**Kick-off: small six-axis industrial arm for hire**

A rental firm wants a small six-axis industrial arm to hire out by the week to workshops and training centres, for handling and light welding. Its customers move it often, program it badly and run it into things. An arm that comes back for repair earns nothing. We plan 150 a year.

What it must do:
- Carry 3 kg at the tool face, mounted on a floor, wall or ceiling.
- Reach at least 600 mm from the base axis to the wrist centre, and turn at least 300° about the base.
- Move the three main axes at 300°/s or more and the last axis at 600°/s or more.
- Repeat within ±0.1 mm.
- Weigh no more than 35 kg, so that two people can mount it.
- Have a foot that fits a 350 × 250 mm pad and takes M10 bolts.
- Work at 0 to 45 °C in dust and splashes (IP54), and meet ISO 10218-1.
- Survive a full-speed run into the end of travel on any axis, at the cost of small replaceable pieces only.
- Let a technician change any drive part on site and restore the zero position without measuring equipment.

What it must fit:
- Tools to ISO 9409-1-31.5-4-M5.
- The firm's control cabinet: six 200 V servo outputs, 1.2 kW of motors in all, with 24 V brake outputs. Its cable ends in a size 6B rectangular connector, whose panel half has fixing holes at 70 × 32 mm.
- A 4 mm air line, from the base to the forearm.

The factory cost should stay under 9,000 euros without the cabinet.

We have milling and turning centres, a press brake, welding, painting and an assembly hall. Our regular suppliers cover forgings, castings of every kind, extrusions, plastics and rubber, printed parts, sheet metal, grinding, heat treatment, electronics and drive components.

The designer's answer:

**What 3 kg asks of each axis**

I set J1 to J2 at 115 mm, the upper arm at 285 and the forearm at 260. That puts the wrist centre at 660 mm and the tool face, 80 further on, at 740.

With the arm level, the payload loads J2 with 3 × 9.81 × 0.625 = 18 N m. I estimate the links beyond J2 at 14 kg, and they add about 40, so J2 holds some 58 N m. On a floor, gravity puts no torque on J1. On a wall it does: the 115 mm offset under 17 kg adds 19 N m, and with the turret the total is about 79 N m. The wall therefore sizes J1, which gets the same strength as J2.

**Gears without backlash**

One arc minute of play at J1 moves the tool by 0.2 mm at 740 mm, the full width of the ±0.1 mm allowance. That rules out ordinary planetary gearboxes. All six joints get bought strain-wave reducers with crossed roller output bearings.

**Forks, or links hung from one side**

A link hung from one side is simpler to cast, but its one bearing takes the whole tilting load, and the cables must pass through the reducer or hang outside. Customers would tear outside cables off.

I use three forks instead: the turret holds the upper arm, the upper arm holds the elbow, and the forearm holds the wrist. One cheek carries the drive. The other has a ball bearing on a hollow trunnion, with a 44 mm bore at J2 and J3 and 26 mm at J5, and the cables go through it. The reducers at J2, J3 and J5 can then be solid units. Only J1 and J4, which turn along the cable's path, need hollow ones.

**Motors beside their joints**

A 400 W motor is 118 mm long. In line with the J2 reducer, it would add most of that to one side of the shoulder. Laid across the link, with a belt under the cover, it leaves the turret 196 mm wide over its covers. J1 to J5 are belted. J6 drives directly, since its motor fits inside the wrist.

The motors are 400, 400, 200, 100, 50 and 50 W, which is exactly 1.2 kW. At 6000 rpm the ratios give:
- J1: 6000 / (1.25 × 81) = 59 rpm, or 355°/s. J2, at 80:1, gives 360°/s.
- J3: 6000 / 80 = 75 rpm, or 450°/s.
- J6: 6000 / 51 = 118 rpm, or 706°/s.

With 70% efficiency, J1 has 1.27 × 1.25 × 81 × 0.7 = 90 N m from its motor, so the reducer's 82 N m rating governs. J3 has 0.64 × 80 × 0.7 = 36 N m against a rating of 34, and needs about 19. J5 needs 3 × 9.81 × 0.08 = 2.4 N m for the payload, plus the wrist, against 5.4. J4 sees the same 2.4 N m with the wrist bent, against 16.

Every motor has a brake of its own rated torque. At J2 that holds 1.27 × 1.25 × 80 = 127 N m against 58.

**Cables that turn with the arm**

Twelve lines rise from the base through a plastic sleeve of 24 mm bore in the J1 reducer. One long loom to the wrist would have to be drawn out of the forearm whenever the J4 belt is changed. I split it at a coupling block behind the elbow's cover. There the forearm's loom has plugs no more than 8 mm across, which pass the 13 mm bore of the J4 sleeve one by one.

Clips, and in the wrist a grommet, grip the bundle on both sides of each joint that it crosses. J4 turns 170° over about 470 mm of free loom, or 360° a metre, which is hard on cable. This loom therefore has unbraided cores in a slack sleeve, and its life has to be tested. So has the main loom's: its braid is made for torsion, but J1 turns it 170° over 450 mm, or 378° a metre. The air tube follows the same path.

**When a program runs away**

At J1 the peak torque of 178 N m puts 178 / 0.063 = 2.8 kN on the stop. A run-in at 350°/s is far worse: I estimate ½ × 4.5 kg m² × (6.1 rad/s)² = 84 J. Rubber alone can't take that in a few millimetres. Two 42CrMo4 blocks are keyed into pockets, and their noses are meant to bend and be renewed.

At J2 a steel dog on the trunnion meets a block in the cheek, with soft aluminium behind the rubber. The aluminium face is 11 × 8 mm and yields near 100 MPa, so it starts to crush at about 9 kN. Normal peak torque brings only 178 / 0.047 = 3.8 kN. Dowels carry the blow into the link, so the trunnion screws don't have to. On the other side the stop block carries it into the turret. The worst blow, 17 kN, puts 15.8 kN on the side of the block's pocket. A block that ended 66 mm from the axis would press there with about 225 MPa, against 165 for the casting. It therefore runs on to 73 mm, which gives 1.7 times the bearing area and 225 / 1.7 = 132 MPa. The pocket's walls stand 7 mm high, and 6 mm of thickness would bend. At 14 mm, the 17 mm of wall behind the block sees 6 × 15,800 × 3.5 / (17 × 14²) = 100 MPa. J3 has the same block. J3 brings about 10 J and has only rubber, which is to be tested. J5 meets a rubber wedge.

**Castings for 150 arms, mouldings for 900 covers**

The six housings are sand-cast A356. Milling them from solid would turn most of the metal into chips, and 150 a year won't repay die-casting tools. Sand casting asks for 1 to 1.5° of draft, 2 mm of stock on milled faces and walls of about 4 to 6 mm. The inside of the forearm's fork and the flats of the wrist's barrel pass 2.5 mm apart, so both are milled. At J2 and J3 the cheeks stay as cast and keep 3 mm from the link's cast sides. Both seats of each fork are bored in line.

The cost aim decides the covers. The turret and the upper arm share one symmetrical cover outline, so one mould makes 600 ABS covers a year, and a second makes 300 for the forearm. The single rear covers of turret and elbow are printed in PA12. The cost aim also limits the motors to two frame sizes, 60 and 40.

The steel stops of J2 and J3, the motor plates and the panels are laser-cut. Hubs, trunnions and pulleys are turned.

**Dust and splashes**

Closed-cell foam, 1.5 mm thick and squeezed to 1, lies under every cover and panel. Pads or steel rings set the squeeze. Lip seals close J1 and J4. At the other joints, the sealed reducers and bearings do it. Metal joints that face outside get flange sealant.

**Assembly, and finding zero again**

The base, J1 and the turret go together first. The upper arm is lowered into the turret's fork, and its reducer and trunnion are pushed in from either side. Elbow and forearm are joined on the bench, because the J4 reducer lies between them. Then come the wrist, the looms, the panels and the covers.

For service, a side cover comes off with six screws, and the motor slides with its plate to release the belt. The brake sits on the motor, so the link could then fall on the technician. It must first be propped or slung, and the manual must say so: the zero pin at J2, only 3 mm thick, is no lock against 58 N m. The back-up cell for the encoders sits on a board behind the rear panel, and spare cable lets that panel come out. To zero J2, J3 or J5, one cover screw comes out and a pin goes down its hole into the link. J1, J4 and J6 have notches for a 5 mm key.

**Check against the brief**

- Payload of 3 kg: holding it is met by calculation on floor and ceiling, with the load's centre at the tool face. Moving it at full speed is to be tested. On a wall J1 holds about 79 of its rated 82 N m at full reach. That margin rests on my estimate of 14 kg, so it isn't shown, and a long tool uses it up. The links must be weighed; if they are heavier, they must be lightened or J1 needs a larger reducer. To be tested.
- Reach: met, 660 mm against 600. Base turn: met, 340° against 300°.
- Speed: met by motor speed and gearing, 350°/s at J1 to J3 and 700°/s at J6; with the full payload it is to be tested.
- Repeatability: to be tested.
- Mass: met, about 30 kg against 35.
- Foot: met, 305 × 214 mm on the 350 × 250 pad, with holes for four M10 bolts.
- Motor power: met, 1.2 kW.
- Tool face: met, four M5 on a 31.5 mm circle. Air line: met, 4 mm from base to forearm.
- Cabinet connector: met for size 6B and the 70 × 32 mm holes. The brief doesn't give the pole layout, so the firm must be asked for it.
- Light welding: not shown. Spatter on the ABS covers is to be tested, and the torch needs an insulating mount, not yet in the model, to keep weld current out of the bearings.
- IP54, 0 to 45 °C and ISO 10218-1: to be tested. The last also asks for a risk assessment, which is still to be made.
- Run into the end of travel: to be tested at J1, J2 and J5, and at J3 with J4 near zero. Missed at J4, which has only the controller's limit, so a fault there could twist the forearm's loom to destruction. It needs a padded steel stop between elbow and forearm; the blow and the room for it have to be worked out, and it may cost a few degrees of turn. J6 has no stop either, but no cable crosses it.
- Service on site: met for zeroing; changing every drive part is to be tested. The J1 motor and belt come out from below, so the arm must first be unbolted from its mount. The main loom runs through the J1 belt, so a new belt means freeing the loom's lower end as well. Changing the J4 belt means unplugging the forearm's loom.
- Cost: not costed; prices for drives, castings and assembly must be added up against the 9,000 euros. Shared covers, sand castings, printed single covers and two motor frames serve it.

One more limit comes from the layout. In the last 17° of J3's travel at either end, the forearm lies between the upper arm's cheeks, and the controller must hold J4 within 3° of zero. If J3 runs away with J4 turned, the forearm hits the cheeks before J3's stop acts: a miss. A J3 stop arm 22° wider on each side would end the travel first, even with its 3 mm rubber squeezed flat, at the cost of those 22°.

I haven't yet put the J4 stop or the wider J3 stop arm into the model below. That holds up its release.

design.py (build123d, millimetres) builds the pieces and their assembly, and ends with product, the parts list, where each made piece names the folder of its shop programs. Its other words: bodies: what moves as one, the first standing still; joins: how the copies of a body hold; joints: a tree, each at 0 in the pose drawn; couples: gears, screws, belts and cables; cables: drawn only; order: each copy with the way it comes from, and how far; show: about six seconds of the product at work; stands: false if it is held, hung or bolted down; mounted: what a wall, door or bench holds; yearly: how many are made in a year; spec: the ratings, loads, sizes and flows of such a product; drives: what moves each axis; tools: tool points with their payload; tolerances: datums, sizes and fits that matter, by piece. Part 1 of 4:

FILE: design.py
"""Six-axis industrial robot arm: 3 kg payload, 30 kg, IP54. Millimetres and degrees."""

import math
from collections import namedtuple
from functools import cache
from types import SimpleNamespace as Sizes

from build123d import *


# ---------------------------------------------------------------- Axes
SHOULDER_OFFSET, SHOULDER_HEIGHT = 115, 380
UPPER_ARM, FOREARM, HAND = 285, 260, 80
TURRET_LEAN = 38
# J2 counts from upright, J3 from a square elbow, J5 from a straight wrist.
POSE = {"J1": -25, "J2": -43, "J3": 3.5, "J4": 0, "J5": 84, "J6": 0}
RANGE = {"J1": (-170, 170), "J2": (-45, 148), "J3": (-225, 45), "J4": (-170, 170), "J5": (-125, 125), "J6": (-360, 360)}
SPEED = {"J1": 350, "J2": 350, "J3": 350, "J4": 400, "J5": 450, "J6": 700}
PAYLOAD = 3
# With the elbow folded, the forearm lies between the upper arm's cheeks and cannot roll.
# Outside this span of J3 the controller holds J4 within so many degrees of 0.
FREE_ROLL, FOLDED_ROLL = (-208, 28), 3

# ---------------------------------------------------------------- Shop sizes
DRAFT, STOCK, WALL, BLEND, LEAD_IN = 1.5, 2, 5, 3, 0.5
EDGE_BREAK, SEAM_BREAK = 1, 0.5  # on the cut edges of a casting that a hand meets: free, and beside another piece
RAW_GAP = 3  # between a face that stays as cast and what must not touch it
FIT, PRESS = 0.03, 0.02  # the first comes off every pilot, the second is added to what is pressed in
GASKET, GASKET_GAP = 1.5, 1  # closed-cell foam, squeezed by a third
SPACER = {3: 6, 4: 7}  # across the steel rings that a plate is screwed down on, through its gasket
PITCH = {3: 0.5, 4: 0.7, 5: 0.8, 6: 1, 8: 1.25, 12: 1}
CLEAR = {3: 3.4, 4: 4.5, 5: 5.5, 6: 6.6, 8: 9, 10: 11}
CAP_HEAD = {3: (5.5, 2.5), 4: (7, 3), 5: (8.5, 4), 6: (10, 5), 8: (13, 6)}  # ISO 4762: across, key
BUTTON_HEAD = {3: (5.7, 1.65, 2), 4: (7.6, 2.2, 2.5)}  # ISO 7380: across, high, key
DRIVE, CABLE = 1, -1  # the cheek of a fork that carries the belt, and the one that carries the cables


def polar(r, angle):
    return r * math.cos(math.radians(angle)), r * math.sin(math.radians(angle))


def bolt_circle(across, count):
    return [polar(across / 2, (k + 0.5) * 360 / count) for k in range(count)]


def mirrored(points):
    return [(x, s * y) for x, y in points for s in ((1, -1) if y else (1,))]


def corners(points):
    """The corner circles (x, y, r) of an anticlockwise polygon of (x, y, radius); r is negative in a hollow corner."""
    rounds = []
    for (ax, ay, _), (x, y, r), (bx, by, _) in zip(points[-1:] + points, points, points[1:] + points[:1]):
        arrive = math.atan2(y - ay, x - ax)
        turn = math.remainder(math.atan2(by - y, bx - x) - arrive, math.tau)
        r = math.copysign(r, turn)
        reach = r / math.cos(turn / 2)
        rounds.append((x - reach * math.sin(arrive + turn / 2), y + reach * math.cos(arrive + turn / 2), r))
    return rounds


def oblong(x0, x1, y0, y1, r):
    return [(x1 - r, y0 + r, r), (x1 - r, y1 - r, r), (x0 + r, y1 - r, r), (x0 + r, y0 + r, r)]


def grown(rounds, by):
    return [(x, y, r + by) for x, y, r in rounds]


# ---------------------------------------------------------------- Side covers, each about the joint at its round end
LONG_COVER = Sizes(
    rounds=[(0, 0, 67), (-141, 24, 58), (-141, -24, 58)], screws=mirrored([(60, 0), (2, 60), (-147, 74), (-191, 0)]),
    high=26, across=260, along=1500, middle=-66, edge=8, wall=3, rim=5,
    scallop=(-63, 88, 57), scallop_deep=2, screw=4, screw_length=14, boss=5.5, head_seat=6)
SHORT_COVER = Sizes(
    rounds=[(0, 0, 42), (-138, 10, 42), (-138, -10, 42)], screws=mirrored([(36, 0), polar(36, 52), (-140, 44), (-172, 0)]),
    high=18, across=170, along=1500, middle=-69, edge=7, wall=2.5, rim=4.5,
    scallop=(-55, 76, 61), scallop_deep=1.5, screw=3, screw_length=10, boss=5, head_seat=5)
COVER_DRAFT, SCALLOP_SLOPE, BOSS_ROOT = 4, 25, 0.8

# ---------------------------------------------------------------- Servo motors, each with brake and encoder
FRAME_60 = Sizes(size=60, corner=81, flange=7, pilot=50, pilot_high=3, holes=bolt_circle(70, 4), screw=5, screw_length=12,
                 shaft=14, shaft_end=30, key=5, key_top=9, end_screw=5, end_screw_length=12, washer=(18, 2), rotor=30, can=56, sockets=(44, 66),
                 plate=5, plate_size=62, shoulder=28, ear=(15.5, 43.5), plate_screws=mirrored([(13, 36.5), (-13, 36.5)]), plate_screw=4, plate_screw_length=12, plate_washer=(8, 0.8),
                 belt_width=9, belt_at=24, pulley_end=30.5, pulley_start=18, input_end=30.5, hub=24, recess=0)
FRAME_40 = Sizes(size=40, corner=53, flange=5, pilot=30, pilot_high=2.5, holes=bolt_circle(46, 4), screw=4, screw_length=10,
                 shaft=8, shaft_end=20, key=3, key_top=5.2, end_screw=3, end_screw_length=8, washer=(12, 1), rotor=18, can=34, sockets=(34.5, 47.5),
                 plate=4, plate_size=42, shoulder=20, ear=(17, 29.5), plate_screws=mirrored([(11, 24), (-11, 24)]), plate_screw=3, plate_screw_length=10, plate_washer=(6, 0.5),
                 belt_width=6, belt_at=19, pulley_end=22.5, pulley_start=14, input_end=23.5, hub=16, recess=13)
MOTOR_400 = Sizes(frame=FRAME_60, watts=400, torque=1.27, length=118, stack=54, grams=1600)
MOTOR_200 = Sizes(frame=FRAME_60, watts=200, torque=0.64, length=100, stack=34, grams=1200)
MOTOR_100 = Sizes(frame=FRAME_40, watts=100, torque=0.32, length=90, stack=34, grams=640)
MOTOR_50 = Sizes(frame=FRAME_40, watts=50, torque=0.16, length=74, stack=18, grams=500)
SHAFT_SHOULDER, ENCODER_CAN, BELT_SLIDE, PLATE_CORNER = 4, 16, 2, 5
WINDOW = Sizes(play=1, corner=5.5, deep=9, notch=15, notch_corner=3.5)  # milled in a cheek for the motor and its sockets
SOCKET = Sizes(long=11, wide=12, high=5, deep=4)
PLUGS = {"Power plug": (8, 9), "Encoder plug": (7, 10)}  # neither goes into the other's socket
PLUG_HIGH, PLUG_KEY = 9, 1.5
# The harness is two made-up looms, which meet in a coupling block behind the elbow's cover. Only the slim plugs of the forearm's loom have to pass J4.
# ports: each line's place in the elbow's frame, and its plug; the air tube is pushed in as it is
COUPLING = Sizes(body=oblong(-58, -37, -5.5, 25.5, 3), bottom=2, top=16, deep=6, flange=3, flange_end=41, holes=[(37, 5.5), (37, 12.5)], screw=3, screw_length=8,
                 ports={"J5 power": ((-52.5, 0), "Loom power plug"), "J6 power": ((-52.5, 10), "Loom power plug"), "air": ((-52.5, 20), None),
                        "J5 encoder": ((-42.5, 0), "Loom encoder plug"), "J6 encoder": ((-42.5, 10), "Loom encoder plug"), "earth": ((-42.5, 20), "Loom earth plug")})
LOOM_PLUGS, LOOM_PLUG_LONG, LOOM_PLUG_FLAT = {"Loom power plug": 8, "Loom encoder plug": 7, "Loom earth plug": 5}, 10, 0.7
# Loose ETFE cores for 600 V. Motors of J1 to J3: 4 x 0.75 and 2 x 0.25 mm2. J4 to J6: five of 0.25 round an earth core of 0.75. Encoders: three pairs of 0.14. Earth lead: 1.5 mm2.
# In the main loom they lie in a copper braid made for torsion; in the forearm's loom they are unbraided twisted pairs and threes in a slack sleeve.
POWER_CABLE, WRIST_CABLE, ENCODER_CABLE, EARTH_CABLE = 4.5, 4, 3.5, 2.5
GROMMET = Sizes(thick=5, press=0.6, grip=0.4, slit=0.4)  # holds the J6 leads in the wrist's trunnion, just above their plugs

# ---------------------------------------------------------------- Strain wave reducers with crossed roller output bearings
CUP_25 = Sizes(size=25, across=107, flange=10, body=86, length=36, output=58, output_thick=14, pilot=4, dowel=(15, 0), cover=67, cover_top=16,
               case_holes=bolt_circle(96, 10), case_screw=5, case_screw_length=18,
               output_holes=bolt_circle(42, 8), output_screw=8, output_screw_length=18, grams=1750)
CUP_20 = Sizes(size=20, across=93, flange=10, body=72, length=27, output=45, output_thick=11, pilot=3, dowel=(11, 0), cover=56, cover_top=16,
               case_holes=bolt_circle(82, 8), case_screw=5, case_screw_length=18,
               output_holes=bolt_circle(32, 8), output_screw=6, output_screw_length=14, grams=1150)
CUP_14 = Sizes(size=14, across=58, flange=5, body=44, length=13.5, output=31, output_thick=6.5, pilot=2.5, dowel=(8, 0), cover=38, cover_top=8,
               case_holes=bolt_circle(51, 8), case_screw=3, case_screw_length=10,
               output_holes=bolt_circle(24, 8), output_screw=3, output_screw_length=8, grams=280)
HAT_25 = Sizes(size=25, outer=110, outer_high=22, inner=90, inner_high=32, outer_pilot=(80, 8), inner_pilot=(0, 0), bore=29, shaft=38, shaft_span=(-22, 30),
               outer_holes=bolt_circle(102, 12), outer_screw=4, outer_screw_length=30,
               inner_holes=bolt_circle(77, 8), inner_screw=5, inner_screw_length=30, inner_thread=10, shaft_holes=bolt_circle(33.5, 6), grams=2000)
HAT_17 = Sizes(size=17, outer=80, outer_high=18, inner=64, inner_high=32, outer_pilot=(60, 2), inner_pilot=(44, 6), bore=17, shaft=28, shaft_span=(0, 50.5),
               outer_holes=bolt_circle(73, 12), outer_screw=3, outer_screw_length=25,
               inner_holes=[p for p in bolt_circle(54, 12) if abs(p[0]) < 20], inner_screw=4, inner_screw_length=16, inner_thread=10,
               shaft_holes=bolt_circle(22.5, 4), grams=950)
HAT_14 = Sizes(size=14, outer=68, outer_high=10, inner=52, inner_high=15, bore=33, flange_pilot=38,
               outer_holes=bolt_circle(60, 12), outer_screw=3, outer_screw_length=20,
               inner_holes=bolt_circle(46, 6), inner_screw=3, inner_screw_length=8, inner_thread=7, grams=330)
RUNNING, PILOT_DEEP = 0.05, 2

# ---------------------------------------------------------------- HTD 5M belts and pulleys
BELT_PITCH, PITCH_LINE, BELT_BACK, PULLEY_FLANGE = 5, 0.57, 1.5, 2.5
GROOVE = Sizes(deep=2.2, root=1.6, flank=6, tip=0.5)  # takes the belt's tooth, 3.05 wide and 2.06 high with root fillets of 0.43
PULLEY_SCREW, PULLEY_SCREW_LENGTH = 3, 10


def pulley_radius(teeth):
    return round(teeth * BELT_PITCH / math.tau - PITCH_LINE, 2)


def centres(belt, teeth):
    free = belt - BELT_PITCH * sum(teeth) / 2
    return round((free + math.sqrt(free**2 - 2 * (BELT_PITCH * (teeth[1] - teeth[0]) / math.pi) ** 2)) / 4, 1)


# ---------------------------------------------------------------- Trunnions and their ball bearings (6815, 6809)
LARGE_TRUNNION = Sizes(bearing="6815", journal=75, outside=95, wide=10, long=15, flange=80, flange_high=2, spigot=58, bore=44,
                       holes=bolt_circle(66, 6), screw=4, screw_length=30, wall=9, stop_arm=8, register=(52, 3), grams=150)
SMALL_TRUNNION = Sizes(bearing="6809", journal=45, outside=58, wide=7, long=12, flange=49, flange_high=4.5, spigot=32, bore=26,
                       holes=bolt_circle(38.5, 4), screw=3, screw_length=20, wall=7, stop_arm=0, mouth=(2.5, 4), grams=40)
SPIGOT, GLUE_LINE, HEAD_SUNK = 2, 0.03, 0.5  # the trunnions' screw heads are sunk, since the harness passes over them
WAVE_WASHER = Sizes(thick=0.4, wide=2.5, room=1, pressed=0.2, crests=4)
# Dowels carry the torque of a stop from its dog into the link, and from the collar into the base, with which the collar is reamed
TRUNNION_DOWEL = Sizes(d=5, long=32, deep=9, hole=5.1, places=mirrored([polar(33.5, angle) for angle in (0, 60, 120)]))
COLLAR_DOWEL = Sizes(d=6, long=24, deep=8.5, places=mirrored([polar(63, angle) for angle in (90, 105, 120)]))
SMALL_DOWEL = Sizes(d=3, long=8, deep=4, hole=3.2, adapter=(0, 30))  # they clock the reducers' outputs and the J6 adapter

# ---------------------------------------------------------------- End stops: steel keyed into pockets, with rubber pads between
# J1: a block in the collar's rear meets one under the turret's front. The peak torque of 178 N m is 2.8 kN on a nose, 190 MPa at its root.
# A run-in at full speed and reach brings 84 J: the noses bend at about 20 kN, take it in 4 mm, and are renewed. They would shear at 47 kN.
# At 20 kN the feet press with 185 MPa on the collar (240 proof) and 125 MPa on the turret (165), and the worst dowel with 90 MPa on the base.
J1_STOP = Sizes(inner=57, half=20, corner=3.5, nose=10, flank=3, root=1, play=0.05)
COLLAR_BLOCK = Sizes(inner=J1_STOP.inner, foot=12, holes=mirrored([(62.5, 12)]), screw=4, screw_length=20)
TURRET_BLOCK = Sizes(inner=50, foot=10, holes=mirrored([(59, 12)]), screw=5, screw_length=16)
TURRET_PAD = Sizes(inner=44, half=34, across=142, floor=12)
# J2 and J3: a dog on the trunnion meets a block in the cheek, flank on flank
STOP = Sizes(reach=54, inner=41.5, flank=22, thick=10, tail=73, half=21, corner=4, holes=mirrored([(-58.5, 12)]), screw=5, screw_length=12, play=0.2, wall=14, wall_high=7)
STOP_PAD = Sizes(long=12, high=8, thick=3)
# A run-in of J2 at full speed and reach brings 51 J. A block of soft aluminium behind the pad yields at 9 kN and has taken it at 17 kN, 3.7 shorter; both are then renewed.
# At 17 kN each trunnion dowel carries 4.8 kN and presses with 105 MPa on the link; the screws carry none of it. J3 brings 10 J.
# The stop block then presses the side of its pocket with 132 MPa and bends the pocket's wall with 100; the casting yields at 165.
CRUSH = Sizes(long=11, thick=12, pad=2)
# A fixed guard shuts each dog in and lines its trunnion, so that the harness slides on nylon
GUARD = Sizes(across=115, wall=2, skirt=8, sleeve=42, flare=5, gap=2, ears=mirrored([polar(58.5, 44)]), ear=6.4, lug=8, tail=(-48, 0), screw=3, screw_length=8)
# J5: the side of the wrist's barrel meets a rubber wedge on the fork's root
WRIST_BUFFER = Sizes(wide=10, high=15, half=27, overrun=1)

# ---------------------------------------------------------------- Zero of the axes, after a change of belt, motor or cell
# J2, J3, J5: one screw of the cable cover comes out, and a pin goes down its reamed hole into the link. J1, J4, J6: a key goes into two notches.
ZERO = Sizes(pin_deep=4, notch=5, notch_deep=2, notch_long=6, j1=150, j4=50)

# ---------------------------------------------------------------- Joints; teeth: motor pulley, input pulley
# Torques are the reducers' own; J1 is as strong as J2, since on a wall it holds 79 N m at full reach.
# Across a fork, from its middle: hub is the moving link's face, cheek the fork's inner face, seat the reducer's, seam the cover's.
J1 = Sizes(name="J1", motor=MOTOR_400, unit=HAT_25, ratio=80, belt=350, teeth=(24, 30), rated=82, peak=178, seat=174, motor_seat=130)
J2 = Sizes(name="J2", motor=MOTOR_400, unit=CUP_25, ratio=80, belt=425, teeth=(24, 30), rated=82, peak=178, cover=LONG_COVER, trunnion=LARGE_TRUNNION,
           hub=44, cheek=46, seat=54, motor_seat=54, floor=52, seam=72, web=8, sockets=0,
           overrun=1, buffer=CRUSH.thick + CRUSH.pad, buffer_long=CRUSH.long, zero_screw=1)
J3 = Sizes(name="J3", motor=MOTOR_200, unit=CUP_20, ratio=80, belt=425, teeth=(24, 24), rated=34, peak=74, cover=LONG_COVER, trunnion=LARGE_TRUNNION,
           hub=53, cheek=55, seat=63, motor_seat=63, floor=72, seam=81, web=6, sockets=90,
           overrun=0.5, buffer=STOP_PAD.thick, buffer_long=STOP_PAD.long, zero_screw=2)
J4 = Sizes(name="J4", motor=MOTOR_100, unit=HAT_17, ratio=50, belt=180, teeth=(15, 24), rated=16, peak=34, seat=66, motor_seat=30, web=8)
J5 = Sizes(name="J5", motor=MOTOR_50, unit=CUP_14, ratio=80, belt=295, teeth=(15, 15), rated=5.4, peak=16, cover=SHORT_COVER, trunnion=SMALL_TRUNNION,
           hub=33, cheek=35.5, seat=41, motor_seat=35.5, floor=40, seam=47, web=4, sockets=90, zero_screw=0)
J6 = Sizes(name="J6", motor=MOTOR_50, unit=HAT_14, ratio=50, rated=3.7, peak=12, seat=47, motor_seat=41)
for joint in (J1, J2, J3, J4, J5):
    joint.centres = centres(joint.belt, joint.teeth)

# ---------------------------------------------------------------- Base
BASE_RADIUS, BASE_REAR, BASE_REAR_HALF, BASE_TOP, BASE_CORNER, BASE_BEVEL, BASE_WALL = 85, -182, 70, 190, 28, 12, 5.5
BASE_BLEND = 5
FOOT = [(0, 0, 107), (-168, 72, 30), (-168, -72, 30)]
FOOT_HIGH, FOOT_RELIEF = 17, (-137, 30, 3)
FLOOR_BOLTS, FLOOR_PINS, FLOOR_PIN = mirrored([(68, 68), (-172, 87)]), [(98, 0), (-150, 90)], 6
BOTTOM_SEAT, BOTTOM_THICK = 6, 2
BOTTOM_PLATE = [(0, 0, 88.5), (-172, 60, 15), (-172, -60, 15)]
BOTTOM_OPENING = [(0, 0, 78), (-158, 49, 14), (-158, -49, 14)]
BOTTOM_SCREWS = mirrored([(83.5, 0), polar(83.5, 70), (-75, 77), (-160, 70), (-180, 0)])
REAR_FACE, REAR_WALL, REAR_THICK, REAR_LEDGE = -177.5, -170, 4, 20.5
REAR_PLATE, REAR_OPENING = oblong(-55, 55, 21, 160, 6), oblong(-43, 43, 27, 153, 8)
REAR_SCREWS = [(s * 49, z) for s in (1, -1) for z in (32, 90, 149)]
WELL, SHELF_HALF, SHELF_THICK = 114, 26, 8
PANEL_SCREW, PANEL_SCREW_LENGTH = 4, 10
EARTH_AT, FOREARM_EARTH_AT, LUG = (-107.5, 52), (-78, 26), Sizes(ring=8, thick=0.8, barrel=4, start=6, end=14)
COLLAR = Sizes(across=138, bottom=192, top=208, seal=(105, 5), holes=bolt_circle(126, 4), screw=4, screw_length=16, head_seat=200)
HUB_ACROSS, SEAL_PRESS, SEAL_LIP = 95, 0.3, 1
SLEEVE_WALL, SLEEVE_FLANGE = 1.5, 2
J1_SLEEVE, J4_SLEEVE = Sizes(across=27, flange=46, long=66, nose=0), Sizes(across=16, flange=34, long=62, nose=5)
CONNECTOR = Sizes(at=112, wide=43, high=60, out=21, flange=(43, 80, 4), insert=(34, 42, 35), poles=(5, 11), back=10, cut_out=(36, 48),
                  rib=(36, 3, 15.5), seal=(2.5, 4), gasket=(41, 58, 1), recess=0.8, ears=(54, 7), insert_holes=mirrored([(13.5, 24), (-13.5, 24)]), insert_screw=3, insert_screw_length=12,
                  holes=mirrored([(16, 35), (-16, 35)]), latch_half=37, latch_reach=45, latch_thick=5)  # size 6B, holes 70 x 32
AIR = Sizes(base_at=43, forearm_at=162, forearm_seat=50, thread=12, hexagon=14, tube=4, out=13, inward=10, nut=4)
BOARD = Sizes(wide=82, high=50, thick=1.6, at=54, corner=4, holes=mirrored([(37, 21), (-37, 21)]), hole=3.2, screw=3, screw_length=6, plugs_high=8, standoff=12, thread_deep=6, shank=4.2, knurl=4.3, head=(5, 0.5), air_hole=10,
              encoders=[(x, y) for x in (-20, 20) for y in (-19, -11, -3)], inlet=(-35, -1), holder=(0, 14), peg=2.6, pegs=[(-23.2, 20), (23.2, 8)])

# ---------------------------------------------------------------- Turret
TURRET_BOTTOM, TURRET_FLOOR, TURRET_HALF, TURRET_EDGE, TURRET_REAR_FACE, TURRET_ROOF = 219, 228, 53, 10, -70.5, 340
TURRET_SIDE = corners([(-82, TURRET_BOTTOM - 1, 24), (78, TURRET_BOTTOM - 1, 30), (78, 275, 30), (49, TURRET_ROOF + STOCK + 1, 12), (-22, TURRET_ROOF + STOCK + 1, 8), (-48, 368, 14), (-82, 368, 24)])
TURRET_ROOM = corners([(-60, TURRET_FLOOR + STOCK, 8), (72, TURRET_FLOOR + STOCK, 20), (72, 274, 24), (45, TURRET_ROOF - 6, 4), (-60, TURRET_ROOF - 6, 4)])
TURRET_OPENING, TURRET_COVER_SCREWS = oblong(-32, 32, 238, 356, 10), [(s * 38, z) for s in (1, -1) for z in (240, 346)]
TURRET_GASKET = oblong(0.3 - TURRET_HALF, TURRET_HALF - 0.3, 222.5, 363.5, 11)  # it lies under the whole rim of the cover
LID, LID_OPENING, LID_THICK = oblong(-47, 47, -45, 45, 10), [(x, y, 5.5) for x, y in HAT_25.inner_holes], 2
LID_SCREWS, HUB_SPIGOT = mirrored([(36, 37), (-36, 37)]), 60
TURRET_WINDOW = corners([(-182, -34, 12), (-140, -68, 12), (-102, -66, 8), (-92, 8, 10), (-140, 44, 12), (-182, 34, 12)])

# ---------------------------------------------------------------- Upper arm
ARM_HALF, ARM_EDGE, ARM_BLEND, ARM_GAP = 43, 8, 8, 67
CHEEK_RECESS = 119
ARM_SIDE = [(0, 0, 67), (135, -41, 40), (135, 41, 40)]
FOLD_CLEAR, ELBOW_CLEAR = 60, 98  # the bridge keeps so far from the folded forearm's axis, and from J3
AIR_POCKET = Sizes(at=(121, -66), radius=22, half=12)  # takes the air fitting when the elbow is folded

# ---------------------------------------------------------------- Elbow, forearm, wrist
ELBOW_HALF, ELBOW_EDGE, ELBOW_WALL, ELBOW_REAR_FACE = 52, 10, 6, -46
ELBOW_SIDE = corners([(-70, -70, 22), (63, -70, 22), (63, 66, 30), (-70, 66, 66)])
ELBOW_OPENING, ELBOW_COVER_SCREWS = oblong(-38, 32, -64, 36, 9), [(s * 44, z) for s in (1, -1) for z in (-52, 26)]
GASKET_NOTCH = oblong(-47, 42, -3, 17.5, 1)  # round the elbow's clip and the coupling block
NECK, NECK_END, NECK_START = 103, 75, 78
NECK_BORE, NECK_ROOM = 81, 87
# The lip seal in the elbow's nose runs at 0.3 m/s on a hardened and ground ring that is bonded into the forearm, and drags about 0.4 N m
NECK_SEAL, SEAL_RING = (95, 5), Sizes(across=85, long=15, deep=6, lead=(0.6, 2))
FORK_ROOT, ROOT_BEVEL, ROOT_CORNER, FOREARM_WALL = 195, 44, 10.5, 4.5
FOREARM_SHELF = oblong(-88, -65, -6, 33, 5)  # carries the wrist's clip and the earth lug
SOCKET_WAY = oblong(0, 26, -9, 9, 3)  # a groove in the wrist, along which the sockets of the J6 motor go in
WRIST_RADIUS, WRIST_HALF, WRIST_WALL, BARREL, BARREL_END, BARREL_BORE = 45, 32, 4, 68, 43, 54
# ISO 9409-1-31.5-4-M5
FLANGE = Sizes(pilot=40, recess=20, recess_deep=5, circle=31.5, screw=5, pin=5, collar=53, collar_high=3, room=16, plug=4, plug_at=9, room_top=11, thread_deep=8)
CLIP = Sizes(wall=1.5, wide=9, tab=1.2, ear=7.5, screw_length=8, boss=11, seat=14)  # rubber-lined P-clips
END_COVER = Sizes(wall=3, screw=3, screw_length=10, head_seat=4, boss=5)

# ---------------------------------------------------------------- Frames
TO_CHEEKS = Pos(SHOULDER_OFFSET, 0, SHOULDER_HEIGHT) * Rot(0, -TURRET_LEAN, 0)
TO_J3, TO_J5 = Pos(UPPER_ARM, 0, 0), Pos(FOREARM, 0, 0)
ALONG_X = Location(Plane.YZ)  # z along the link's X, x along its Y
BACK_X = Location(Plane(origin=(0, 0, 0), x_dir=(0, -1, 0), z_dir=(-1, 0, 0)))
FLIP = Rot(180, 0, 0)
J2.zero, J3.zero, J5.zero = 90 - TURRET_LEAN, -90, 0  # the link's angle in its cable cheek when the axis is at 0
J2.skin, J3.skin, J5.skin = ARM_HALF, NECK / 2, J5.hub  # where the zero pin enters the link


def up(z):
    return Pos(0, 0, z)


def side(s):
    """The frame of a cheek: z points out of it, x along the link."""
    return Location(Plane(origin=(0, 0, 0), x_dir=(1, 0, 0), z_dir=(0, s, 0)))


# Each clip's lined bore is 0.5 to 1 smaller than the lines in it pack to. seat: its screw, in the link's frame; the bundle passes along x, beside it at +y
CLIPS = {"Base clip": Sizes(link="base", bore=14, screw=4, seat=Pos(-5, -64, 60) * Rot(0, 180, 0), hangs=False),
         "Turret clip": Sizes(link="turret", bore=13, screw=4, seat=TO_CHEEKS * side(CABLE) * Pos(-78, -48, J2.seam) * Rot(0, 0, 5), hangs=False),
         "Arm clip": Sizes(link="upper arm", bore=11, screw=4, seat=TO_J3 * side(CABLE) * Pos(-86, 21, J3.seam) * Rot(0, 0, -4), hangs=False),
         "Elbow clip": Sizes(link="elbow", bore=10, screw=3, seat=BACK_X * Pos(42, 3, -ELBOW_REAR_FACE) * Rot(0, 0, 90), hangs=False),
         "Loom clip": Sizes(link="elbow", bore=10, screw=3, seat=BACK_X * Pos(30, 14, -40) * Rot(0, 0, 90), hangs=False),
         "Forearm clip": Sizes(link="forearm", bore=10, screw=3, seat=TO_J5 * side(CABLE) * Pos(-157, 5, J5.seam) * Rot(0, 0, -90), hangs=True),
         "Wrist clip": Sizes(link="forearm", bore=7, screw=3, seat=TO_J5 * side(CABLE) * Pos(-83, 11, J5.seam) * Rot(0, 0, 180), hangs=False)}


# ================================================================ Sketches and features that several pieces use
def outline(rounds, grow=0):
    """The face that straight tangents make round these corner circles."""
    rounds = grown(rounds, grow)
    normals = [math.atan2(b[1] - a[1], b[0] - a[0]) - math.acos((a[2] - b[2]) / math.dist(a[:2], b[:2])) for a, b in zip(rounds, rounds[1:] + rounds[:1])]
    on = lambda c, angle: (c[0] + c[2] * math.cos(angle), c[1] + c[2] * math.sin(angle))
    with BuildSketch() as sketch:
        with BuildLine():
            for k, c in enumerate(rounds):
                turn = (normals[k] - normals[k - 1]) % math.tau - math.tau * (c[2] < 0)
                ThreePointArc(on(c, normals[k - 1]), on(c, normals[k - 1] + turn / 2), on(c, normals[k]))
                Line(on(c, normals[k]), on(rounds[(k + 1) % len(rounds)], normals[k]))
        make_face()
    return sketch.face()


def disc(across, points=((0, 0),)):
    with BuildSketch() as sketch:
        with Locations(*points):
            Circle(across / 2)
    return sketch.sketch


def between(face, place, z0, z1, mode=Mode.ADD):
    """Extrudes a sketch, laid in the frame place, from z0 to z1."""
    extrude(place * up(z0) * face, z1 - z0, dir=Plane(place).z_dir, mode=mode)


def lean(height, angle=DRAFT):
    return height * math.tan(math.radians(angle))


def boss(across, place, z0, z1):
    with Locations(place * up(z0)):
        Cone(across / 2 + lean(z1 - z0, 10), across / 2, z1 - z0, align=(Align.CENTER, Align.CENTER, Align.MIN))


def slab(rounds, half, edge=0, grow=0):
    """A casting's body across Y: drafted both ways from the parting, with rounded edges."""
    with BuildPart() as body:
        loft([side(CABLE) * up(y) * outline(rounds, grow - lean(abs(y))) for y in (-half, 0, half)], ruled=True)
        if edge:
            fillet([e for e in body.edges() if abs(e.center().Y) > half - 0.01], edge)
    return body.part


def broken(points):
    """An anticlockwise half section (r, z) with a lead-in on each square outer corner."""
    out = []
    for a, p, b in zip(points[-1:] + points, points, points[1:] + points[:1]):
        back, on = Vector(a) - Vector(p), Vector(b) - Vector(p)
        if p[0] and on.cross(back).Z > 0.99 * on.length * back.length:
            size = min(LEAD_IN, round(0.3 * min(on.length, back.length), 1))
            out += [(round(q.X, 3), round(q.Y, 3)) for q in (Vector(p) + back.normalized() * size, Vector(p) + on.normalized() * size)] if size else [p]
        else:
            out.append(p)
    return out


def half_section(points):
    with BuildSketch(Plane.XZ) as sketch:
        Polygon(*broken(points), align=None)
    return sketch.sketch


def ring(inside, outside, z0, z1):
    return [(inside / 2, z0), (outside / 2, z0), (outside / 2, z1), (inside / 2, z1)]


def turned(points):
    with BuildPart() as piece:
        revolve(half_section(points), Axis.Z)
    return piece.part


# Machined features. Each lies in a frame whose z points at the spindle; top is where the metal starts, z the finished level.
Facing = namedtuple("Facing", "name place rounds top z")
Pocket = namedtuple("Pocket", "name place rounds top z")
Seat = namedtuple("Seat", "name place d top z fit", defaults=(False,))
Break = namedtuple("Break", "name place rounds top z rim")  # a chamfer round the sketch rim, as far as that lies within rounds
Holes = namedtuple("Holes", "name place points d top z kind", defaults=("drill",))  # drill, tap, ream or spot


def drill_section(hole):
    r, core = hole.d / 2, (hole.d - {"tap": PITCH.get(hole.d, 0), "ream": 0.2}.get(hole.kind, 0)) / 2
    below = hole.z - {"tap": 2 * PITCH.get(hole.d, 0), "ream": 1}.get(hole.kind, 0)
    point = 0 if hole.kind == "spot" else core * math.tan(math.radians(20))
    steps = [(core, below), (core, hole.z)] if below < hole.z else []
    return [(0, below - point), *steps, (r, hole.z), (r, hole.top), (0, hole.top)]


def cutter(cut):
    """What a machined feature takes away."""
    with BuildPart() as tool:
        if isinstance(cut, (Facing, Pocket)):
            between(outline(cut.rounds, 30 * isinstance(cut, Facing)), Location(), cut.z, cut.top + 0.01)
        elif isinstance(cut, Break):
            between(outline(cut.rounds), Location(), cut.z, cut.top)
            extrude(up(cut.z) * cut.rim, cut.top - cut.z, dir=(0, 0, 1), taper=45, mode=Mode.SUBTRACT)
        else:
            if isinstance(cut, Holes):
                points = drill_section(cut)
            else:
                r = cut.d / 2
                points = [(0, cut.z), (r, cut.z), *([(r, cut.top - LEAD_IN), (r + LEAD_IN, cut.top)] if cut.fit else [(r, cut.top)]), (0, cut.top)]
            with BuildSketch(Plane.XZ):
                Polygon(*points, align=None)
            revolve(axis=Axis.Z)
    return [cut.place * Pos(*p) * tool.part for p in getattr(cut, "points", [(0, 0)])]


def machine(cuts):
    """Cuts the features into the piece that is being built: faces and seats in turn, then the holes."""
    for cut in cuts:
        if not isinstance(cut, Holes):
            add(cutter(cut), mode=Mode.SUBTRACT)
    for kinds in (("spot",), ("drill", "tap", "ream")):
        if tools := [tool for cut in cuts if isinstance(cut, Holes) and cut.kind in kinds for tool in cutter(cut)]:
            add(tools, mode=Mode.SUBTRACT)


def hollowed(outside, *rooms):
    with BuildPart() as shell:
        add(outside)
        for room in rooms:
            add(room, mode=Mode.SUBTRACT)
    return shell.part


def finished(blank, cuts):
    with BuildPart() as piece:
        add(blank)
        machine(cuts)
    return piece.part


def tapped(name, place, points, d, top, screw_tip):
    return Holes(name, place, points, d, top, screw_tip - 2.2 * PITCH[d], "tap")


def bored(name, place, points, screw, top, z):
    return Holes(name, place, points, CLEAR[screw], top, z - 0.5)


def head_seat(screw, top):
    return top - screw - HEAD_SUNK


def counterbored(place, points, screw, top, z):
    return [Holes("counterbores", place, points, CAP_HEAD[screw][0] + 0.5, top, head_seat(screw, top), "spot"),
            bored("screw holes", place, points, screw, head_seat(screw, top), z)]


def edge_break(name, place, rim, top, within, size=EDGE_BREAK):
    return Break(name, place, within, top, top - size, rim)


def notch(place, inner, outer, top, deep):
    """One of the two notches that the zero key goes into, along x."""
    return Pocket("zero notch", place, oblong(inner, outer + ZERO.notch, -ZERO.notch / 2, ZERO.notch / 2, 2), top, top - deep)


def clip_boss(name, high, to_wall=0):
    """Takes the boss under a clip out of the room that is being built."""
    r = CLIP.boss / 2
    between(outline(oblong(-r, r, -r - to_wall, r, r - 0.5)), CLIPS[name].seat, -high, STOCK, Mode.SUBTRACT)


def clip_cuts(name, faced=False):
    clip, centre = CLIPS[name], [(0, 0)]
    return [*([] if faced else [Holes("clip seat", clip.seat, centre, CLIP.seat, STOCK + 1, 0, "spot")]),
            tapped("clip screw", clip.seat, centre, clip.screw, 0, CLIP.tab - CLIP.screw_length)]


# ================================================================ Side covers and their gaskets
def crown(cover, inset=0):
    """A side cover's outer body, or with inset the room under it. z = 0 is the seam."""
    start = -1 if inset else GASKET_GAP
    radius, drop = cover.across - inset, cover.high - cover.across
    swing = Axis((cover.middle, 0, cover.high - cover.along), (0, 1, 0))
    with BuildPart() as body:
        with BuildSketch(Plane.YZ.offset(cover.middle), mode=Mode.PRIVATE) as arch:
            with BuildLine():
                arc = CenterArc((0, drop), radius, 60, 60)
                Polyline(arc @ 1, ((arc @ 1).X, -60), ((arc @ 0).X, -60), arc @ 0)
            make_face()
        revolve(arch.sketch.rotate(swing, -8), swing, 16)
        loft([up(z) * outline(cover.rounds, -inset - lean(z - GASKET_GAP, COVER_DRAFT)) for z in (start, cover.high + 1)], ruled=True, mode=Mode.INTERSECT)
        fillet(body.faces().sort_by(Axis.Z)[-1].edges(), cover.edge - inset)
    return body.part


def scallops(cover, deeper=0):
    """Two shallow dishes, laid on the slopes of the crown."""
    x, y, radius = cover.scallop
    height = lambda at: cover.high - cover.across + math.sqrt(cover.across**2 - at**2)
    inner, outer = y - radius, cover.rounds[0][2] + 8
    slope = (height(inner) - height(outer)) / (outer - inner)
    floor = height(inner) - slope * radius - cover.scallop_deep - deeper
    radius += deeper * math.tan(math.radians(SCALLOP_SLOPE / 2))
    with BuildPart() as dish:
        Cone(radius, radius + 8 / math.tan(math.radians(SCALLOP_SLOPE)), 8, align=(Align.CENTER, Align.CENTER, Align.MIN))
    return [Pos(x, s * y, floor) * Rot(-s * math.degrees(math.atan(slope)), 0, 0) * Rot(0, 0, 90 * s) * dish.part for s in (1, -1)]


def dished(cover, inset=0):
    """The crown with its scallops. Where they run out over the side wall, the corner is rounded: one wall outside, half a wall inside."""
    with BuildPart() as body:
        add(crown(cover, inset))
        add(scallops(cover, inset), mode=Mode.SUBTRACT)
        floors = body.faces().filter_by(GeomType.PLANE).sort_by(Axis.Z)[-2:]
        fillet(floors.edges().filter_by(GeomType.CIRCLE, reverse=True), cover.wall - inset / 2)
    return body.part


def cover_opening(cover):
    """The mouth of the pocket under a side cover, with a boss at each screw."""
    with BuildSketch() as mouth:
        add(outline(cover.rounds, -cover.rim - BLEND))
        with Locations(*cover.screws):
            Circle(cover.boss + BLEND, mode=Mode.SUBTRACT)
        offset(amount=BLEND)
    return mouth.face()


def core_pins(cover, across, z0, z1):
    """A drafted pin at each screw, that is so wide at z0."""
    with BuildPart() as pins:
        with Locations(*[(x, y, z0) for x, y in cover.screws]):
            Cone(across / 2, across / 2 + lean(z1 - z0), z1 - z0, align=(Align.CENTER, Align.CENTER, Align.MIN))
    return pins.part


def cover_outside(cover):
    with BuildPart() as outside:
        add(dished(cover))
        between(disc(CLEAR[cover.screw] + 2.5, cover.screws), Location(), 0, GASKET_GAP)  # pads that set the gasket's squeeze
        add(core_pins(cover, CAP_HEAD[cover.screw][0] + 0.6, cover.head_seat, cover.high), mode=Mode.SUBTRACT)
    return outside.part


def cover_room(cover):
    with BuildPart() as room:
        add(dished(cover, cover.wall))
        add(core_pins(cover, 2 * cover.boss + 1.5, -2, cover.high), mode=Mode.SUBTRACT)
        fillet([e for e in room.edges(Select.NEW) if e.center().Z > 0], BOSS_ROOT)
        between(disc(CLEAR[cover.screw], cover.screws), Location(), -1, cover.head_seat)
    return room.part


def make_long_cover():
    return hollowed(cover_outside(LONG_COVER), cover_room(LONG_COVER))


def make_forearm_cover():
    return hollowed(cover_outside(SHORT_COVER), cover_room(SHORT_COVER))


def flat(outer, thick, *openings):
    with BuildPart() as piece:
        with BuildSketch():
            add(outer)
            for opening in openings:
                add(opening, mode=Mode.SUBTRACT)
        extrude(amount=thick)
    return piece.part


def cover_gasket(cover):
    return flat(outline(cover.rounds, -0.3), GASKET, cover_opening(cover), disc(CLEAR[cover.screw] + 2.9, cover.screws))


def make_long_cover_gasket():
    return cover_gasket(LONG_COVER)


def make_forearm_gasket():
    return cover_gasket(SHORT_COVER)


# ================================================================ Forks: what J2, J3 and J5 have in common
def bearing_top(j):
    return j.hub + j.trunnion.long


def bearing_face(j):
    return bearing_top(j) + LEAD_IN


def output_face(j):
    return j.seat - j.unit.length


def motor_place(j):
    return Pos(-j.centres, 0, 0)


def plate_rounds(frame, grow=0, slide=BELT_SLIDE):
    """The room that a motor plate slides in."""
    (x, y), half = frame.ear, frame.plate_size / 2
    right = [(half + slide / 2, frame.shoulder), (x + slide / 2, y)]
    upper = [*right, *[(-a, b) for a, b in right[::-1]]]
    return grown(corners([(s * a, s * b, PLATE_CORNER) for s in (1, -1) for a, b in upper]), grow)


def motor_window(j):
    """The window that a motor slides in, and the notch that its sockets pass."""
    w, half = WINDOW, j.motor.frame.size / 2 + WINDOW.play
    ends, turn = half + BELT_SLIDE / 2, Rot(0, 0, j.sockets)
    sockets = oblong(-ends - SOCKET.high - w.play, w.notch / 2 - half, -w.notch / 2, w.notch / 2, w.notch_corner)
    return oblong(-ends, ends, -half, half, w.corner), [(*tuple((turn * Pos(x, y)).position)[:2], r) for x, y, r in sockets]


def stop_pocket(grow):
    return grown(oblong(-STOP.tail, -STOP.inner, -STOP.half, STOP.half, STOP.corner), grow)


def guard_lugs(grow=0):
    with BuildSketch() as lugs:
        for x, y in GUARD.ears:
            with Locations(Pos(x, y) * Rot(0, 0, math.degrees(math.atan2(y, x))) * Pos(GUARD.lug / 4, 0)):
                SlotCenterToCenter(GUARD.lug / 2, GUARD.lug + 2 * grow)
    return lugs.sketch


def zero_pin(j):
    """The place of a fork's zero pin in the cable cheek, and its diameter."""
    return [j.cover.screws[j.zero_screw]], j.cover.screw - 1


def cheek_room(j, s):
    """The cored pocket of one cheek, in that cheek's frame."""
    here, deepest = Location(), min(j.floor, j.cheek + WALL + 1)
    pad, bore, seat = (j.seat, j.unit.body, j.unit.across) if s == DRIVE else (bearing_face(j), j.trunnion.outside - 5, j.trunnion.outside)
    with BuildSketch() as pads:
        Circle(seat / 2 + WALL)
        add(disc(2 * j.cover.boss + 5, j.cover.screws[:3]))
    with BuildPart() as room:
        between(cover_opening(j.cover), here, j.floor, j.seam + STOCK)
        fillet(room.faces().sort_by(Axis.Z)[0].edges(), BLEND - 0.5)
        if deepest < j.floor:
            between(cover_opening(j.cover) & disc(CHEEK_RECESS), here, deepest, j.seam)
        between(pads.sketch, here, deepest, pad + STOCK, Mode.SUBTRACT)
        if s == CABLE and j.trunnion.stop_arm:
            between(outline(stop_pocket(STOP.wall)) - disc(seat + WALL), here, deepest, pad + STOP.wall_high, Mode.SUBTRACT)
            between(outline(stop_pocket(-STOCK)), here, pad + STOCK, j.seam)
            between(guard_lugs(), here, deepest, j.seam + STOCK, Mode.SUBTRACT)
        between(disc(bore - 2 * STOCK), here, j.cheek - STOCK - 1, pad + STOCK + 1)
        if s == DRIVE:
            if j.floor < j.motor_seat + STOCK:
                between(outline(plate_rounds(j.motor.frame, WALL + 0.5)), motor_place(j), j.floor, j.motor_seat + STOCK, Mode.SUBTRACT)
            else:
                between(outline(plate_rounds(j.motor.frame, -1.5)), motor_place(j), j.motor_seat + STOCK, j.floor + 1)
            for rounds in motor_window(j):
                between(outline(rounds, -STOCK), motor_place(j), j.motor_seat - WINDOW.deep, j.motor_seat + STOCK + 1)
    return room.part


def fork_cuts(j, at):
    drive, cable, cover, unit, frame, trunnion = at * side(DRIVE), at * side(CABLE), j.cover, j.unit, j.motor.frame, j.trunnion
    top, cuts = bearing_face(j), []
    for place in (drive, cable):
        cuts += [Facing("cover seam", place, cover.rounds, j.seam + STOCK, j.seam),
                 tapped("cover screws", place, cover.screws, cover.screw, j.seam, j.seam + cover.head_seat - cover.screw_length)]
    cuts += [
        Seat(f"{j.name} reducer seat", drive, unit.across + 1, j.seam, j.seat),
        Seat(f"{j.name} reducer bore", drive, unit.body, j.seat, j.cheek - 0.5, fit=True),
        tapped("reducer screws", drive, unit.case_holes, unit.case_screw, j.seat, j.cheek),
        Pocket("motor plate seat", drive * motor_place(j), plate_rounds(frame, 0.5), j.seam, j.motor_seat),
        *[Pocket(name, drive * motor_place(j), rounds, j.motor_seat + STOCK, j.motor_seat - WINDOW.deep) for name, rounds in zip(("motor window", "socket notch"), motor_window(j))],
        tapped("motor plate screws", drive * motor_place(j), frame.plate_screws, frame.plate_screw, j.motor_seat, j.motor_seat - 2 * frame.plate_screw),
        Seat("bearing face", cable, 2 * STOP.reach + 2 if trunnion.stop_arm else trunnion.outside + 3, j.seam, top),
        Seat("bearing shoulder", cable, trunnion.outside - 5, top, j.cheek - 0.5),
        Seat(f"{trunnion.bearing} bearing seat", cable, trunnion.outside + GLUE_LINE, top, bearing_top(j) - trunnion.wide - WAVE_WASHER.room, fit=True),
        Holes("zero pin hole", cable, *zero_pin(j), j.seam, j.cheek - 0.5, "ream")]
    if trunnion.stop_arm:
        cuts += [Pocket("stop block pocket", cable, stop_pocket(STOP.play), top + STOP.wall_high + 1, top),
                 tapped("stop block screws", cable, STOP.holes, STOP.screw, top, head_seat(STOP.screw, top + STOP.thick) - STOP.screw_length),
                 tapped("guard screws", cable, GUARD.ears, GUARD.screw, j.seam, j.seam + GUARD.wall - GUARD.screw_length)]
    return cuts


def hub_bosses(j):
    """Takes the reducer's cup and the trunnion's boss out of the room of the link that a fork holds."""
    inside = output_face(j) - j.web
    between(disc(j.unit.body + 2 * WALL + 1), side(DRIVE), inside + 0.5, j.hub, Mode.SUBTRACT)
    between(disc(j.unit.output + 4), side(DRIVE), inside - STOCK, j.hub, Mode.SUBTRACT)
    between(disc(j.trunnion.flange + 2), side(CABLE), j.hub - j.trunnion.wall, j.hub, Mode.SUBTRACT)


def hub_cores(j):
    between(disc(j.trunnion.spigot - 2 * STOCK), side(CABLE), j.hub - j.trunnion.wall - 1, j.hub + STOCK)
    between(disc(j.unit.body - 1), side(DRIVE), output_face(j) + j.unit.pilot + 1.5, j.hub + STOCK)
    between(disc(j.unit.output - 2 * STOCK), side(DRIVE), output_face(j) + STOCK, j.hub)


def hub_cuts(j):
    drive, cable, unit, trunnion, face = side(DRIVE), side(CABLE), j.unit, j.trunnion, output_face(j)
    return [
        Seat(f"room for the {j.name} reducer", drive, unit.body + 3, j.hub + STOCK, face + unit.pilot),
        Seat(f"{j.name} output pilot", drive, unit.output, face + unit.pilot, face, fit=True),
        bored("output screws", drive, unit.output_holes, unit.output_screw, face, face - j.web - STOCK),
        Holes("output dowel", drive, [unit.dowel], SMALL_DOWEL.d, face, face - SMALL_DOWEL.deep, "ream"),
        Holes("zero pin hole", cable * Rot(0, 0, -j.zero), *zero_pin(j), j.skin + 0.5, j.skin - ZERO.pin_deep, "ream"),
        Seat("trunnion face", cable, trunnion.flange + 3, j.hub + STOCK, j.hub),
        Seat("trunnion pilot", cable, trunnion.spigot, j.hub, j.hub - trunnion.wall - 0.5, fit=True),
        Seat("face under the output screws", cable, min(unit.output + 5, trunnion.spigot - 1), j.web - face + STOCK, j.web - face),
        tapped("trunnion screws", cable, trunnion.holes, trunnion.screw, j.hub, j.hub - trunnion.wall),
        *([Holes("trunnion dowels", cable, TRUNNION_DOWEL.places, TRUNNION_DOWEL.d, j.hub, j.hub - TRUNNION_DOWEL.deep, "ream")] if trunnion.stop_arm else [])]


# ================================================================ Base
def base_body(inset, bottom, rear):
    """Round at the front, narrower at the rear, with a rounded bevel that runs over the top and down the rear corners."""
    def plan(z):
        off = inset + lean(z - FOOT_HIGH, 1.1)
        return up(z) * outline([(0, 0, BASE_RADIUS - off), (-260, BASE_REAR_HALF - 36.5, 30 - off), (-260, 36.5 - BASE_REAR_HALF, 30 - off)])
    top = BASE_TOP - inset
    with BuildPart() as body:
        loft([plan(bottom), plan(top + 1)], ruled=True)
        between(outline(corners([(rear - lean(20, 1.1), -3 - STOCK, 0.1), (120, -3 - STOCK, 0.1), (120, top, 0.1), (rear + lean(top - FOOT_HIGH, 1.1), top, BASE_CORNER - inset)])), side(CABLE), -120, 120, Mode.INTERSECT)
        chamfer([e for e in body.edges() if e.center().Z > top - BASE_CORNER and e.bounding_box().min.Z > top - 0.01 and e.center().X > -60], BASE_BEVEL - inset / 2)
        fillet([e for e in body.edges() if e.center().X > 0 and e.center().Z > top - BASE_CORNER], BASE_BLEND - inset / 2)
    return body.part


@cache
def base_outside():
    with BuildPart() as base:
        loft([up(z) * outline(FOOT, -lean(z)) for z in (-STOCK, FOOT_HIGH)], ruled=True)
        fillet(base.faces().sort_by(Axis.Z)[-1].edges(), 3)
        add(base_body(0, FOOT_HIGH - 1, BASE_REAR))
        fillet(base.faces().filter_by(Plane.XY).filter_by_position(Axis.Z, FOOT_HIGH - 0.1, FOOT_HIGH + 0.1)[0].inner_wires()[0].edges(), 3)
        with Locations(up(BASE_TOP - 1)):
            Cone(COLLAR.across / 2, COLLAR.across / 2 - 0.2, COLLAR.bottom + STOCK - BASE_TOP + 1, align=(Align.CENTER, Align.CENTER, Align.MIN))
    return base.part


@cache
def base_room():
    here, shelf, underside = Location(), J1.motor_seat + FRAME_60.plate, J1.seat - 10
    with BuildPart() as room:
        add(base_body(BASE_WALL, FOOT_HIGH, REAR_WALL - 1.5))
        between(outline(BOTTOM_OPENING), here, -STOCK, FOOT_HIGH + 1)
        between(outline(BOTTOM_PLATE, -STOCK), here, -STOCK, BOTTOM_SEAT - STOCK)
        with Locations(up(underside)):
            Cone(WELL / 2 + 5, WELL / 2 + 15, BASE_TOP - underside, align=(Align.CENTER, Align.CENTER, Align.MIN), mode=Mode.SUBTRACT)
        for s in (1, -1):
            edge = FRAME_60.size / 2 + 1.5
            between(outline(oblong(-SHELF_HALF, SHELF_HALF, *sorted((s * edge, s * 100)), 5)), motor_place(J1), shelf - STOCK, shelf + SHELF_THICK, Mode.SUBTRACT)
        clip_boss("Base clip", 11, 15)
        between(disc(HAT_25.outer_pilot[0] - 2 * STOCK), here, underside - 1, J1.seat + STOCK)
        between(disc(WELL - 2 * STOCK), here, J1.seat + STOCK, COLLAR.bottom + STOCK)
        between(outline(REAR_OPENING), BACK_X, -REAR_WALL - 8, -BASE_REAR + 2)
    return room.part

def base_cuts():
    top, under, x0, x1 = Location(), FLIP, *FOOT_RELIEF[:2]
    shelf, pilot = J1.motor_seat + FRAME_60.plate, HAT_25.outer_pilot[0]
    relief, deep = oblong(x0, x1, -130, 130, 11), FOOT_RELIEF[2]
    return [
        Facing("foot", under, [(x, -y, r) for x, y, r in FOOT[::-1]], STOCK, 0),
        Pocket("relief between the feet", under, relief, 0, -deep),
        edge_break("edge of the foot", under, outline(FOOT), 0, grown(FOOT, 10)),
        edge_break("edges of the relief", under, outline(FOOT, -lean(deep)), -deep, grown(relief, -2)),
        *[edge_break(f"step of the {name}", under, outline(oblong(*sorted((x, x + s * 20)), -130, 130, 2)), 0, oblong(x - 3, x + 3, -110, 110, 1))
          for name, x, s in (("rear feet", x0, -1), ("front foot", x1, 1))],
        Pocket("bottom plate seat", under, grown(BOTTOM_PLATE, 0.5), 0, -BOTTOM_SEAT),
        Pocket("motor plate seat", under * motor_place(J1), oblong(-SHELF_HALF - 11, SHELF_HALF + 11, -58, 58, 11), STOCK - shelf, -shelf),
        bored("floor bolts", under, FLOOR_BOLTS, 10, 0, -FOOT_HIGH),
        Holes("floor pins", under, FLOOR_PINS, FLOOR_PIN, 0, -10, "ream"),
        tapped("bottom plate screws", under, BOTTOM_SCREWS, PANEL_SCREW, -BOTTOM_SEAT, GASKET_GAP + BOTTOM_THICK - BOTTOM_SEAT - PANEL_SCREW_LENGTH),
        tapped("motor plate screws", under * motor_place(J1), FRAME_60.plate_screws, FRAME_60.plate_screw, -shelf, -shelf - SHELF_THICK),
        tapped("earth screw", under, [(EARTH_AT[0], -EARTH_AT[1])], PANEL_SCREW, -shelf, -shelf - SHELF_THICK),
        *clip_cuts("Base clip"),
        Seat("collar face", top, COLLAR.across + 4, COLLAR.bottom + STOCK, COLLAR.bottom),
        edge_break("edge of the collar face", top, disc(COLLAR.across).face(), COLLAR.bottom, grown(FOOT, 10), SEAM_BREAK),
        Seat("J1 reducer seat", top, WELL, COLLAR.bottom, J1.seat),
        Seat("J1 reducer pilot", top, pilot, J1.seat, J1.seat - 10.5, fit=True),
        tapped("reducer screws", top, HAT_25.outer_holes, HAT_25.outer_screw, J1.seat, J1.seat - 10),
        tapped("collar screws", top, COLLAR.holes, COLLAR.screw, COLLAR.bottom, COLLAR.head_seat - COLLAR.screw_length),
        tapped("stop block screws", Rot(0, 0, 180), COLLAR_BLOCK.holes, COLLAR_BLOCK.screw, COLLAR.bottom, head_seat(COLLAR_BLOCK.screw, COLLAR.top) - COLLAR_BLOCK.screw_length),
        Holes("collar dowels", top, COLLAR_DOWEL.places, COLLAR_DOWEL.d, COLLAR.bottom, COLLAR.bottom - COLLAR_DOWEL.deep, "ream"),
        Pocket("connector plate face", BACK_X, oblong(-80, 80, REAR_LEDGE, 190, 11), 3 - BASE_REAR, -REAR_FACE),
        edge_break("ledge under the connector plate", BACK_X, outline(oblong(-90, 90, 0, REAR_LEDGE, 2)), -BASE_REAR, oblong(-75, 75, REAR_LEDGE - 3, REAR_LEDGE + 3, 1), SEAM_BREAK),
        tapped("connector plate screws", BACK_X, REAR_SCREWS, PANEL_SCREW, -REAR_FACE, -REAR_WALL - 3)]


def make_base():
    return finished(hollowed(base_outside(), base_room()), base_cuts())


# ================================================================ Turret
@cache
def turret_skin():
    return slab(TURRET_SIDE, TURRET_HALF, TURRET_EDGE)


def cheek(j, s, inner):
    with BuildPart() as body:
        loft([side(s) * up(y) * outline(j.cover.rounds, lean(j.seam - y)) for y in (inner, j.seam + STOCK)], ruled=True)
        fillet(body.faces().sort_by(lambda f: abs(f.center().Y))[0].edges(), 3)
    return body.part


COLLAR_BLOCK.place, TURRET_BLOCK.place = Rot(0, 0, 180) * up(COLLAR.top - COLLAR_BLOCK.foot), up(TURRET_BOTTOM + TURRET_BLOCK.foot) * FLIP


def j1_stop_pad():
    """The boss under the turret's front that the J1 stop block is let into."""
    p = TURRET_PAD
    with BuildPart() as pad:
        add(slab(oblong(p.inner, p.across, TURRET_BOTTOM - STOCK, TURRET_BOTTOM + TURRET_BLOCK.foot + p.floor, 2), p.half))
        between(disc(p.across), Location(), COLLAR.top, TURRET_ROOF, Mode.INTERSECT)
    return pad.part


def j1_stop_pocket(block):
    s = J1_STOP
    return Pocket("stop block pocket", block.place, oblong(block.inner, COLLAR.across / 2 + 8, -s.half, s.half, s.corner), block.foot, 0)


@cache
def turret_outside():
    with BuildPart() as turret:
        add(turret_skin())
        split(bisect_by=Plane.YZ.offset(TURRET_REAR_FACE - STOCK))
        add([TO_CHEEKS * cheek(J2, s, J2.cheek) for s in (DRIVE, CABLE)])
        fillet(turret.edges(Select.NEW), 2)
        between(disc(HUB_ACROSS), Location(), TURRET_BOTTOM - STOCK, TURRET_BOTTOM + 6)
        add(j1_stop_pad())
    return turret.part


@cache
def turret_room():
    here = Location()
    with BuildPart() as cables:
        add(cheek_room(J2, CABLE))
        between(outline(TURRET_WINDOW), here, J2.cheek - 4, J2.floor + 1)
    with BuildPart() as room:
        between(outline(TURRET_ROOM), side(CABLE), -J2.cheek, J2.cheek)
        fillet([e for e in room.edges() if abs(e.center().Y) > J2.cheek - 0.01], 3)
        add(j1_stop_pad(), mode=Mode.SUBTRACT)
        add([TO_CHEEKS * side(DRIVE) * cheek_room(J2, DRIVE), TO_CHEEKS * side(CABLE) * cables.part])
        split(bisect_by=Plane.XY.offset(TURRET_BOTTOM + WALL))  # the cheeks are faced underneath, where they pass over the J1 stop
        clip_boss("Turret clip", J2.seam - J2.floor + 1)
        between(disc(HUB_SPIGOT - 2 * STOCK), here, TURRET_BOTTOM - 4, TURRET_FLOOR + 4)
        between(outline(LID_OPENING), here, TURRET_ROOF - 10, TURRET_ROOF + 4)
        between(outline(LID, -1.5), here, TURRET_ROOF + STOCK, TURRET_ROOF + 30)
        between(outline(TURRET_OPENING), BACK_X, 54, STOCK - TURRET_REAR_FACE)
    return room.part


def turret_cuts():
    top, under = Location(), FLIP
    return fork_cuts(J2, TO_CHEEKS) + clip_cuts("Turret clip", faced=True) + [
        Seat("hub face", under, TURRET_PAD.across + 3, 2 * STOCK - TURRET_BOTTOM, -TURRET_BOTTOM),
        Seat("hub pilot", under, HUB_SPIGOT, -TURRET_BOTTOM, -TURRET_FLOOR - STOCK - 0.5, fit=True),
        bored("hub screws", under, HAT_25.inner_holes, HAT_25.inner_screw, -TURRET_BOTTOM, -TURRET_FLOOR - STOCK),
        j1_stop_pocket(TURRET_BLOCK),
        tapped("stop block screws", TURRET_BLOCK.place, TURRET_BLOCK.holes, TURRET_BLOCK.screw, 0, -TURRET_PAD.floor),
        notch(Rot(0, 0, ZERO.j1) * under, COLLAR.seal[0] / 2, COLLAR.across / 2 + 5, -TURRET_BOTTOM, ZERO.notch_deep),
        Pocket("lid face", top, grown(LID, 0.5), TURRET_ROOF + 30, TURRET_ROOF),
        Holes("hub screw seats", top, HAT_25.inner_holes, 10, TURRET_FLOOR + STOCK + 1, TURRET_FLOOR, "spot"),
        tapped("lid screws", top, LID_SCREWS, END_COVER.screw, TURRET_ROOF, TURRET_ROOF - 6),
        Facing("rear cover face", BACK_X, grown(TURRET_OPENING, 18), STOCK - TURRET_REAR_FACE, -TURRET_REAR_FACE),
        tapped("rear cover screws", BACK_X, TURRET_COVER_SCREWS, END_COVER.screw, -TURRET_REAR_FACE, -TURRET_REAR_FACE - 6)]


def make_turret():
    return finished(hollowed(turret_outside(), turret_room()), turret_cuts())


def end_cover(rounds, half, edge, face, screws):
    """The rear end of a link's skin, as a shell with four sunk screws."""
    c, rim, points = END_COVER, GASKET_GAP - face, [(-y, z) for y, z in screws]
    with BuildPart() as room:
        add(slab(rounds, half - c.wall, edge - c.wall, -c.wall))
        between(disc(2 * c.boss, points), BACK_X, 0, 100, Mode.SUBTRACT)
    with BuildPart() as piece:
        add(slab(rounds, half, edge))
        split(bisect_by=Plane(BACK_X * up(rim)))
        add(room.part, mode=Mode.SUBTRACT)
        between(disc(CLEAR[c.screw] + 2.5, points), BACK_X, -face, rim)
        between(disc(CLEAR[c.screw], points), BACK_X, 0, 100, Mode.SUBTRACT)
        between(disc(CAP_HEAD[c.screw][0] + 1, points), BACK_X, c.head_seat - face, 100, Mode.SUBTRACT)
    return piece.part


def make_turret_cover():
    return end_cover(TURRET_SIDE, TURRET_HALF, TURRET_EDGE, TURRET_REAR_FACE, TURRET_COVER_SCREWS)


# ================================================================ Upper arm
def bridge(inset):
    """The side view of the bridge between the cheeks: cut back in a V, so that the forearm folds to 45 degrees either way."""
    nose, apex = UPPER_ARM - ELBOW_CLEAR, UPPER_ARM - FOLD_CLEAR * math.sqrt(2)
    return outline(corners([(-100, -130, 10), (apex - 130, -130, 10), (nose, nose - apex, 20), (nose, apex - nose, 20), (apex - 130, 130, 10), (-100, 130, 10)]), -inset)


def air_pocket(grow):
    return turned(ring(0, 2 * (AIR_POCKET.radius + grow), -AIR_POCKET.half - grow, AIR_POCKET.half + grow)).moved(side(CABLE) * Pos(*AIR_POCKET.at))


@cache
def upper_arm_outside():
    with BuildPart() as arm:
        add(slab(ARM_SIDE, ARM_HALF, ARM_EDGE))
        add(TO_J3 * slab(LONG_COVER.rounds, J3.seam + STOCK, grow=lean(J3.seam)))
        fillet(arm.edges(Select.NEW), ARM_BLEND)
        boss(J2.trunnion.flange + 2, side(CABLE), ARM_HALF - 1, J2.hub + STOCK)
    return arm.part
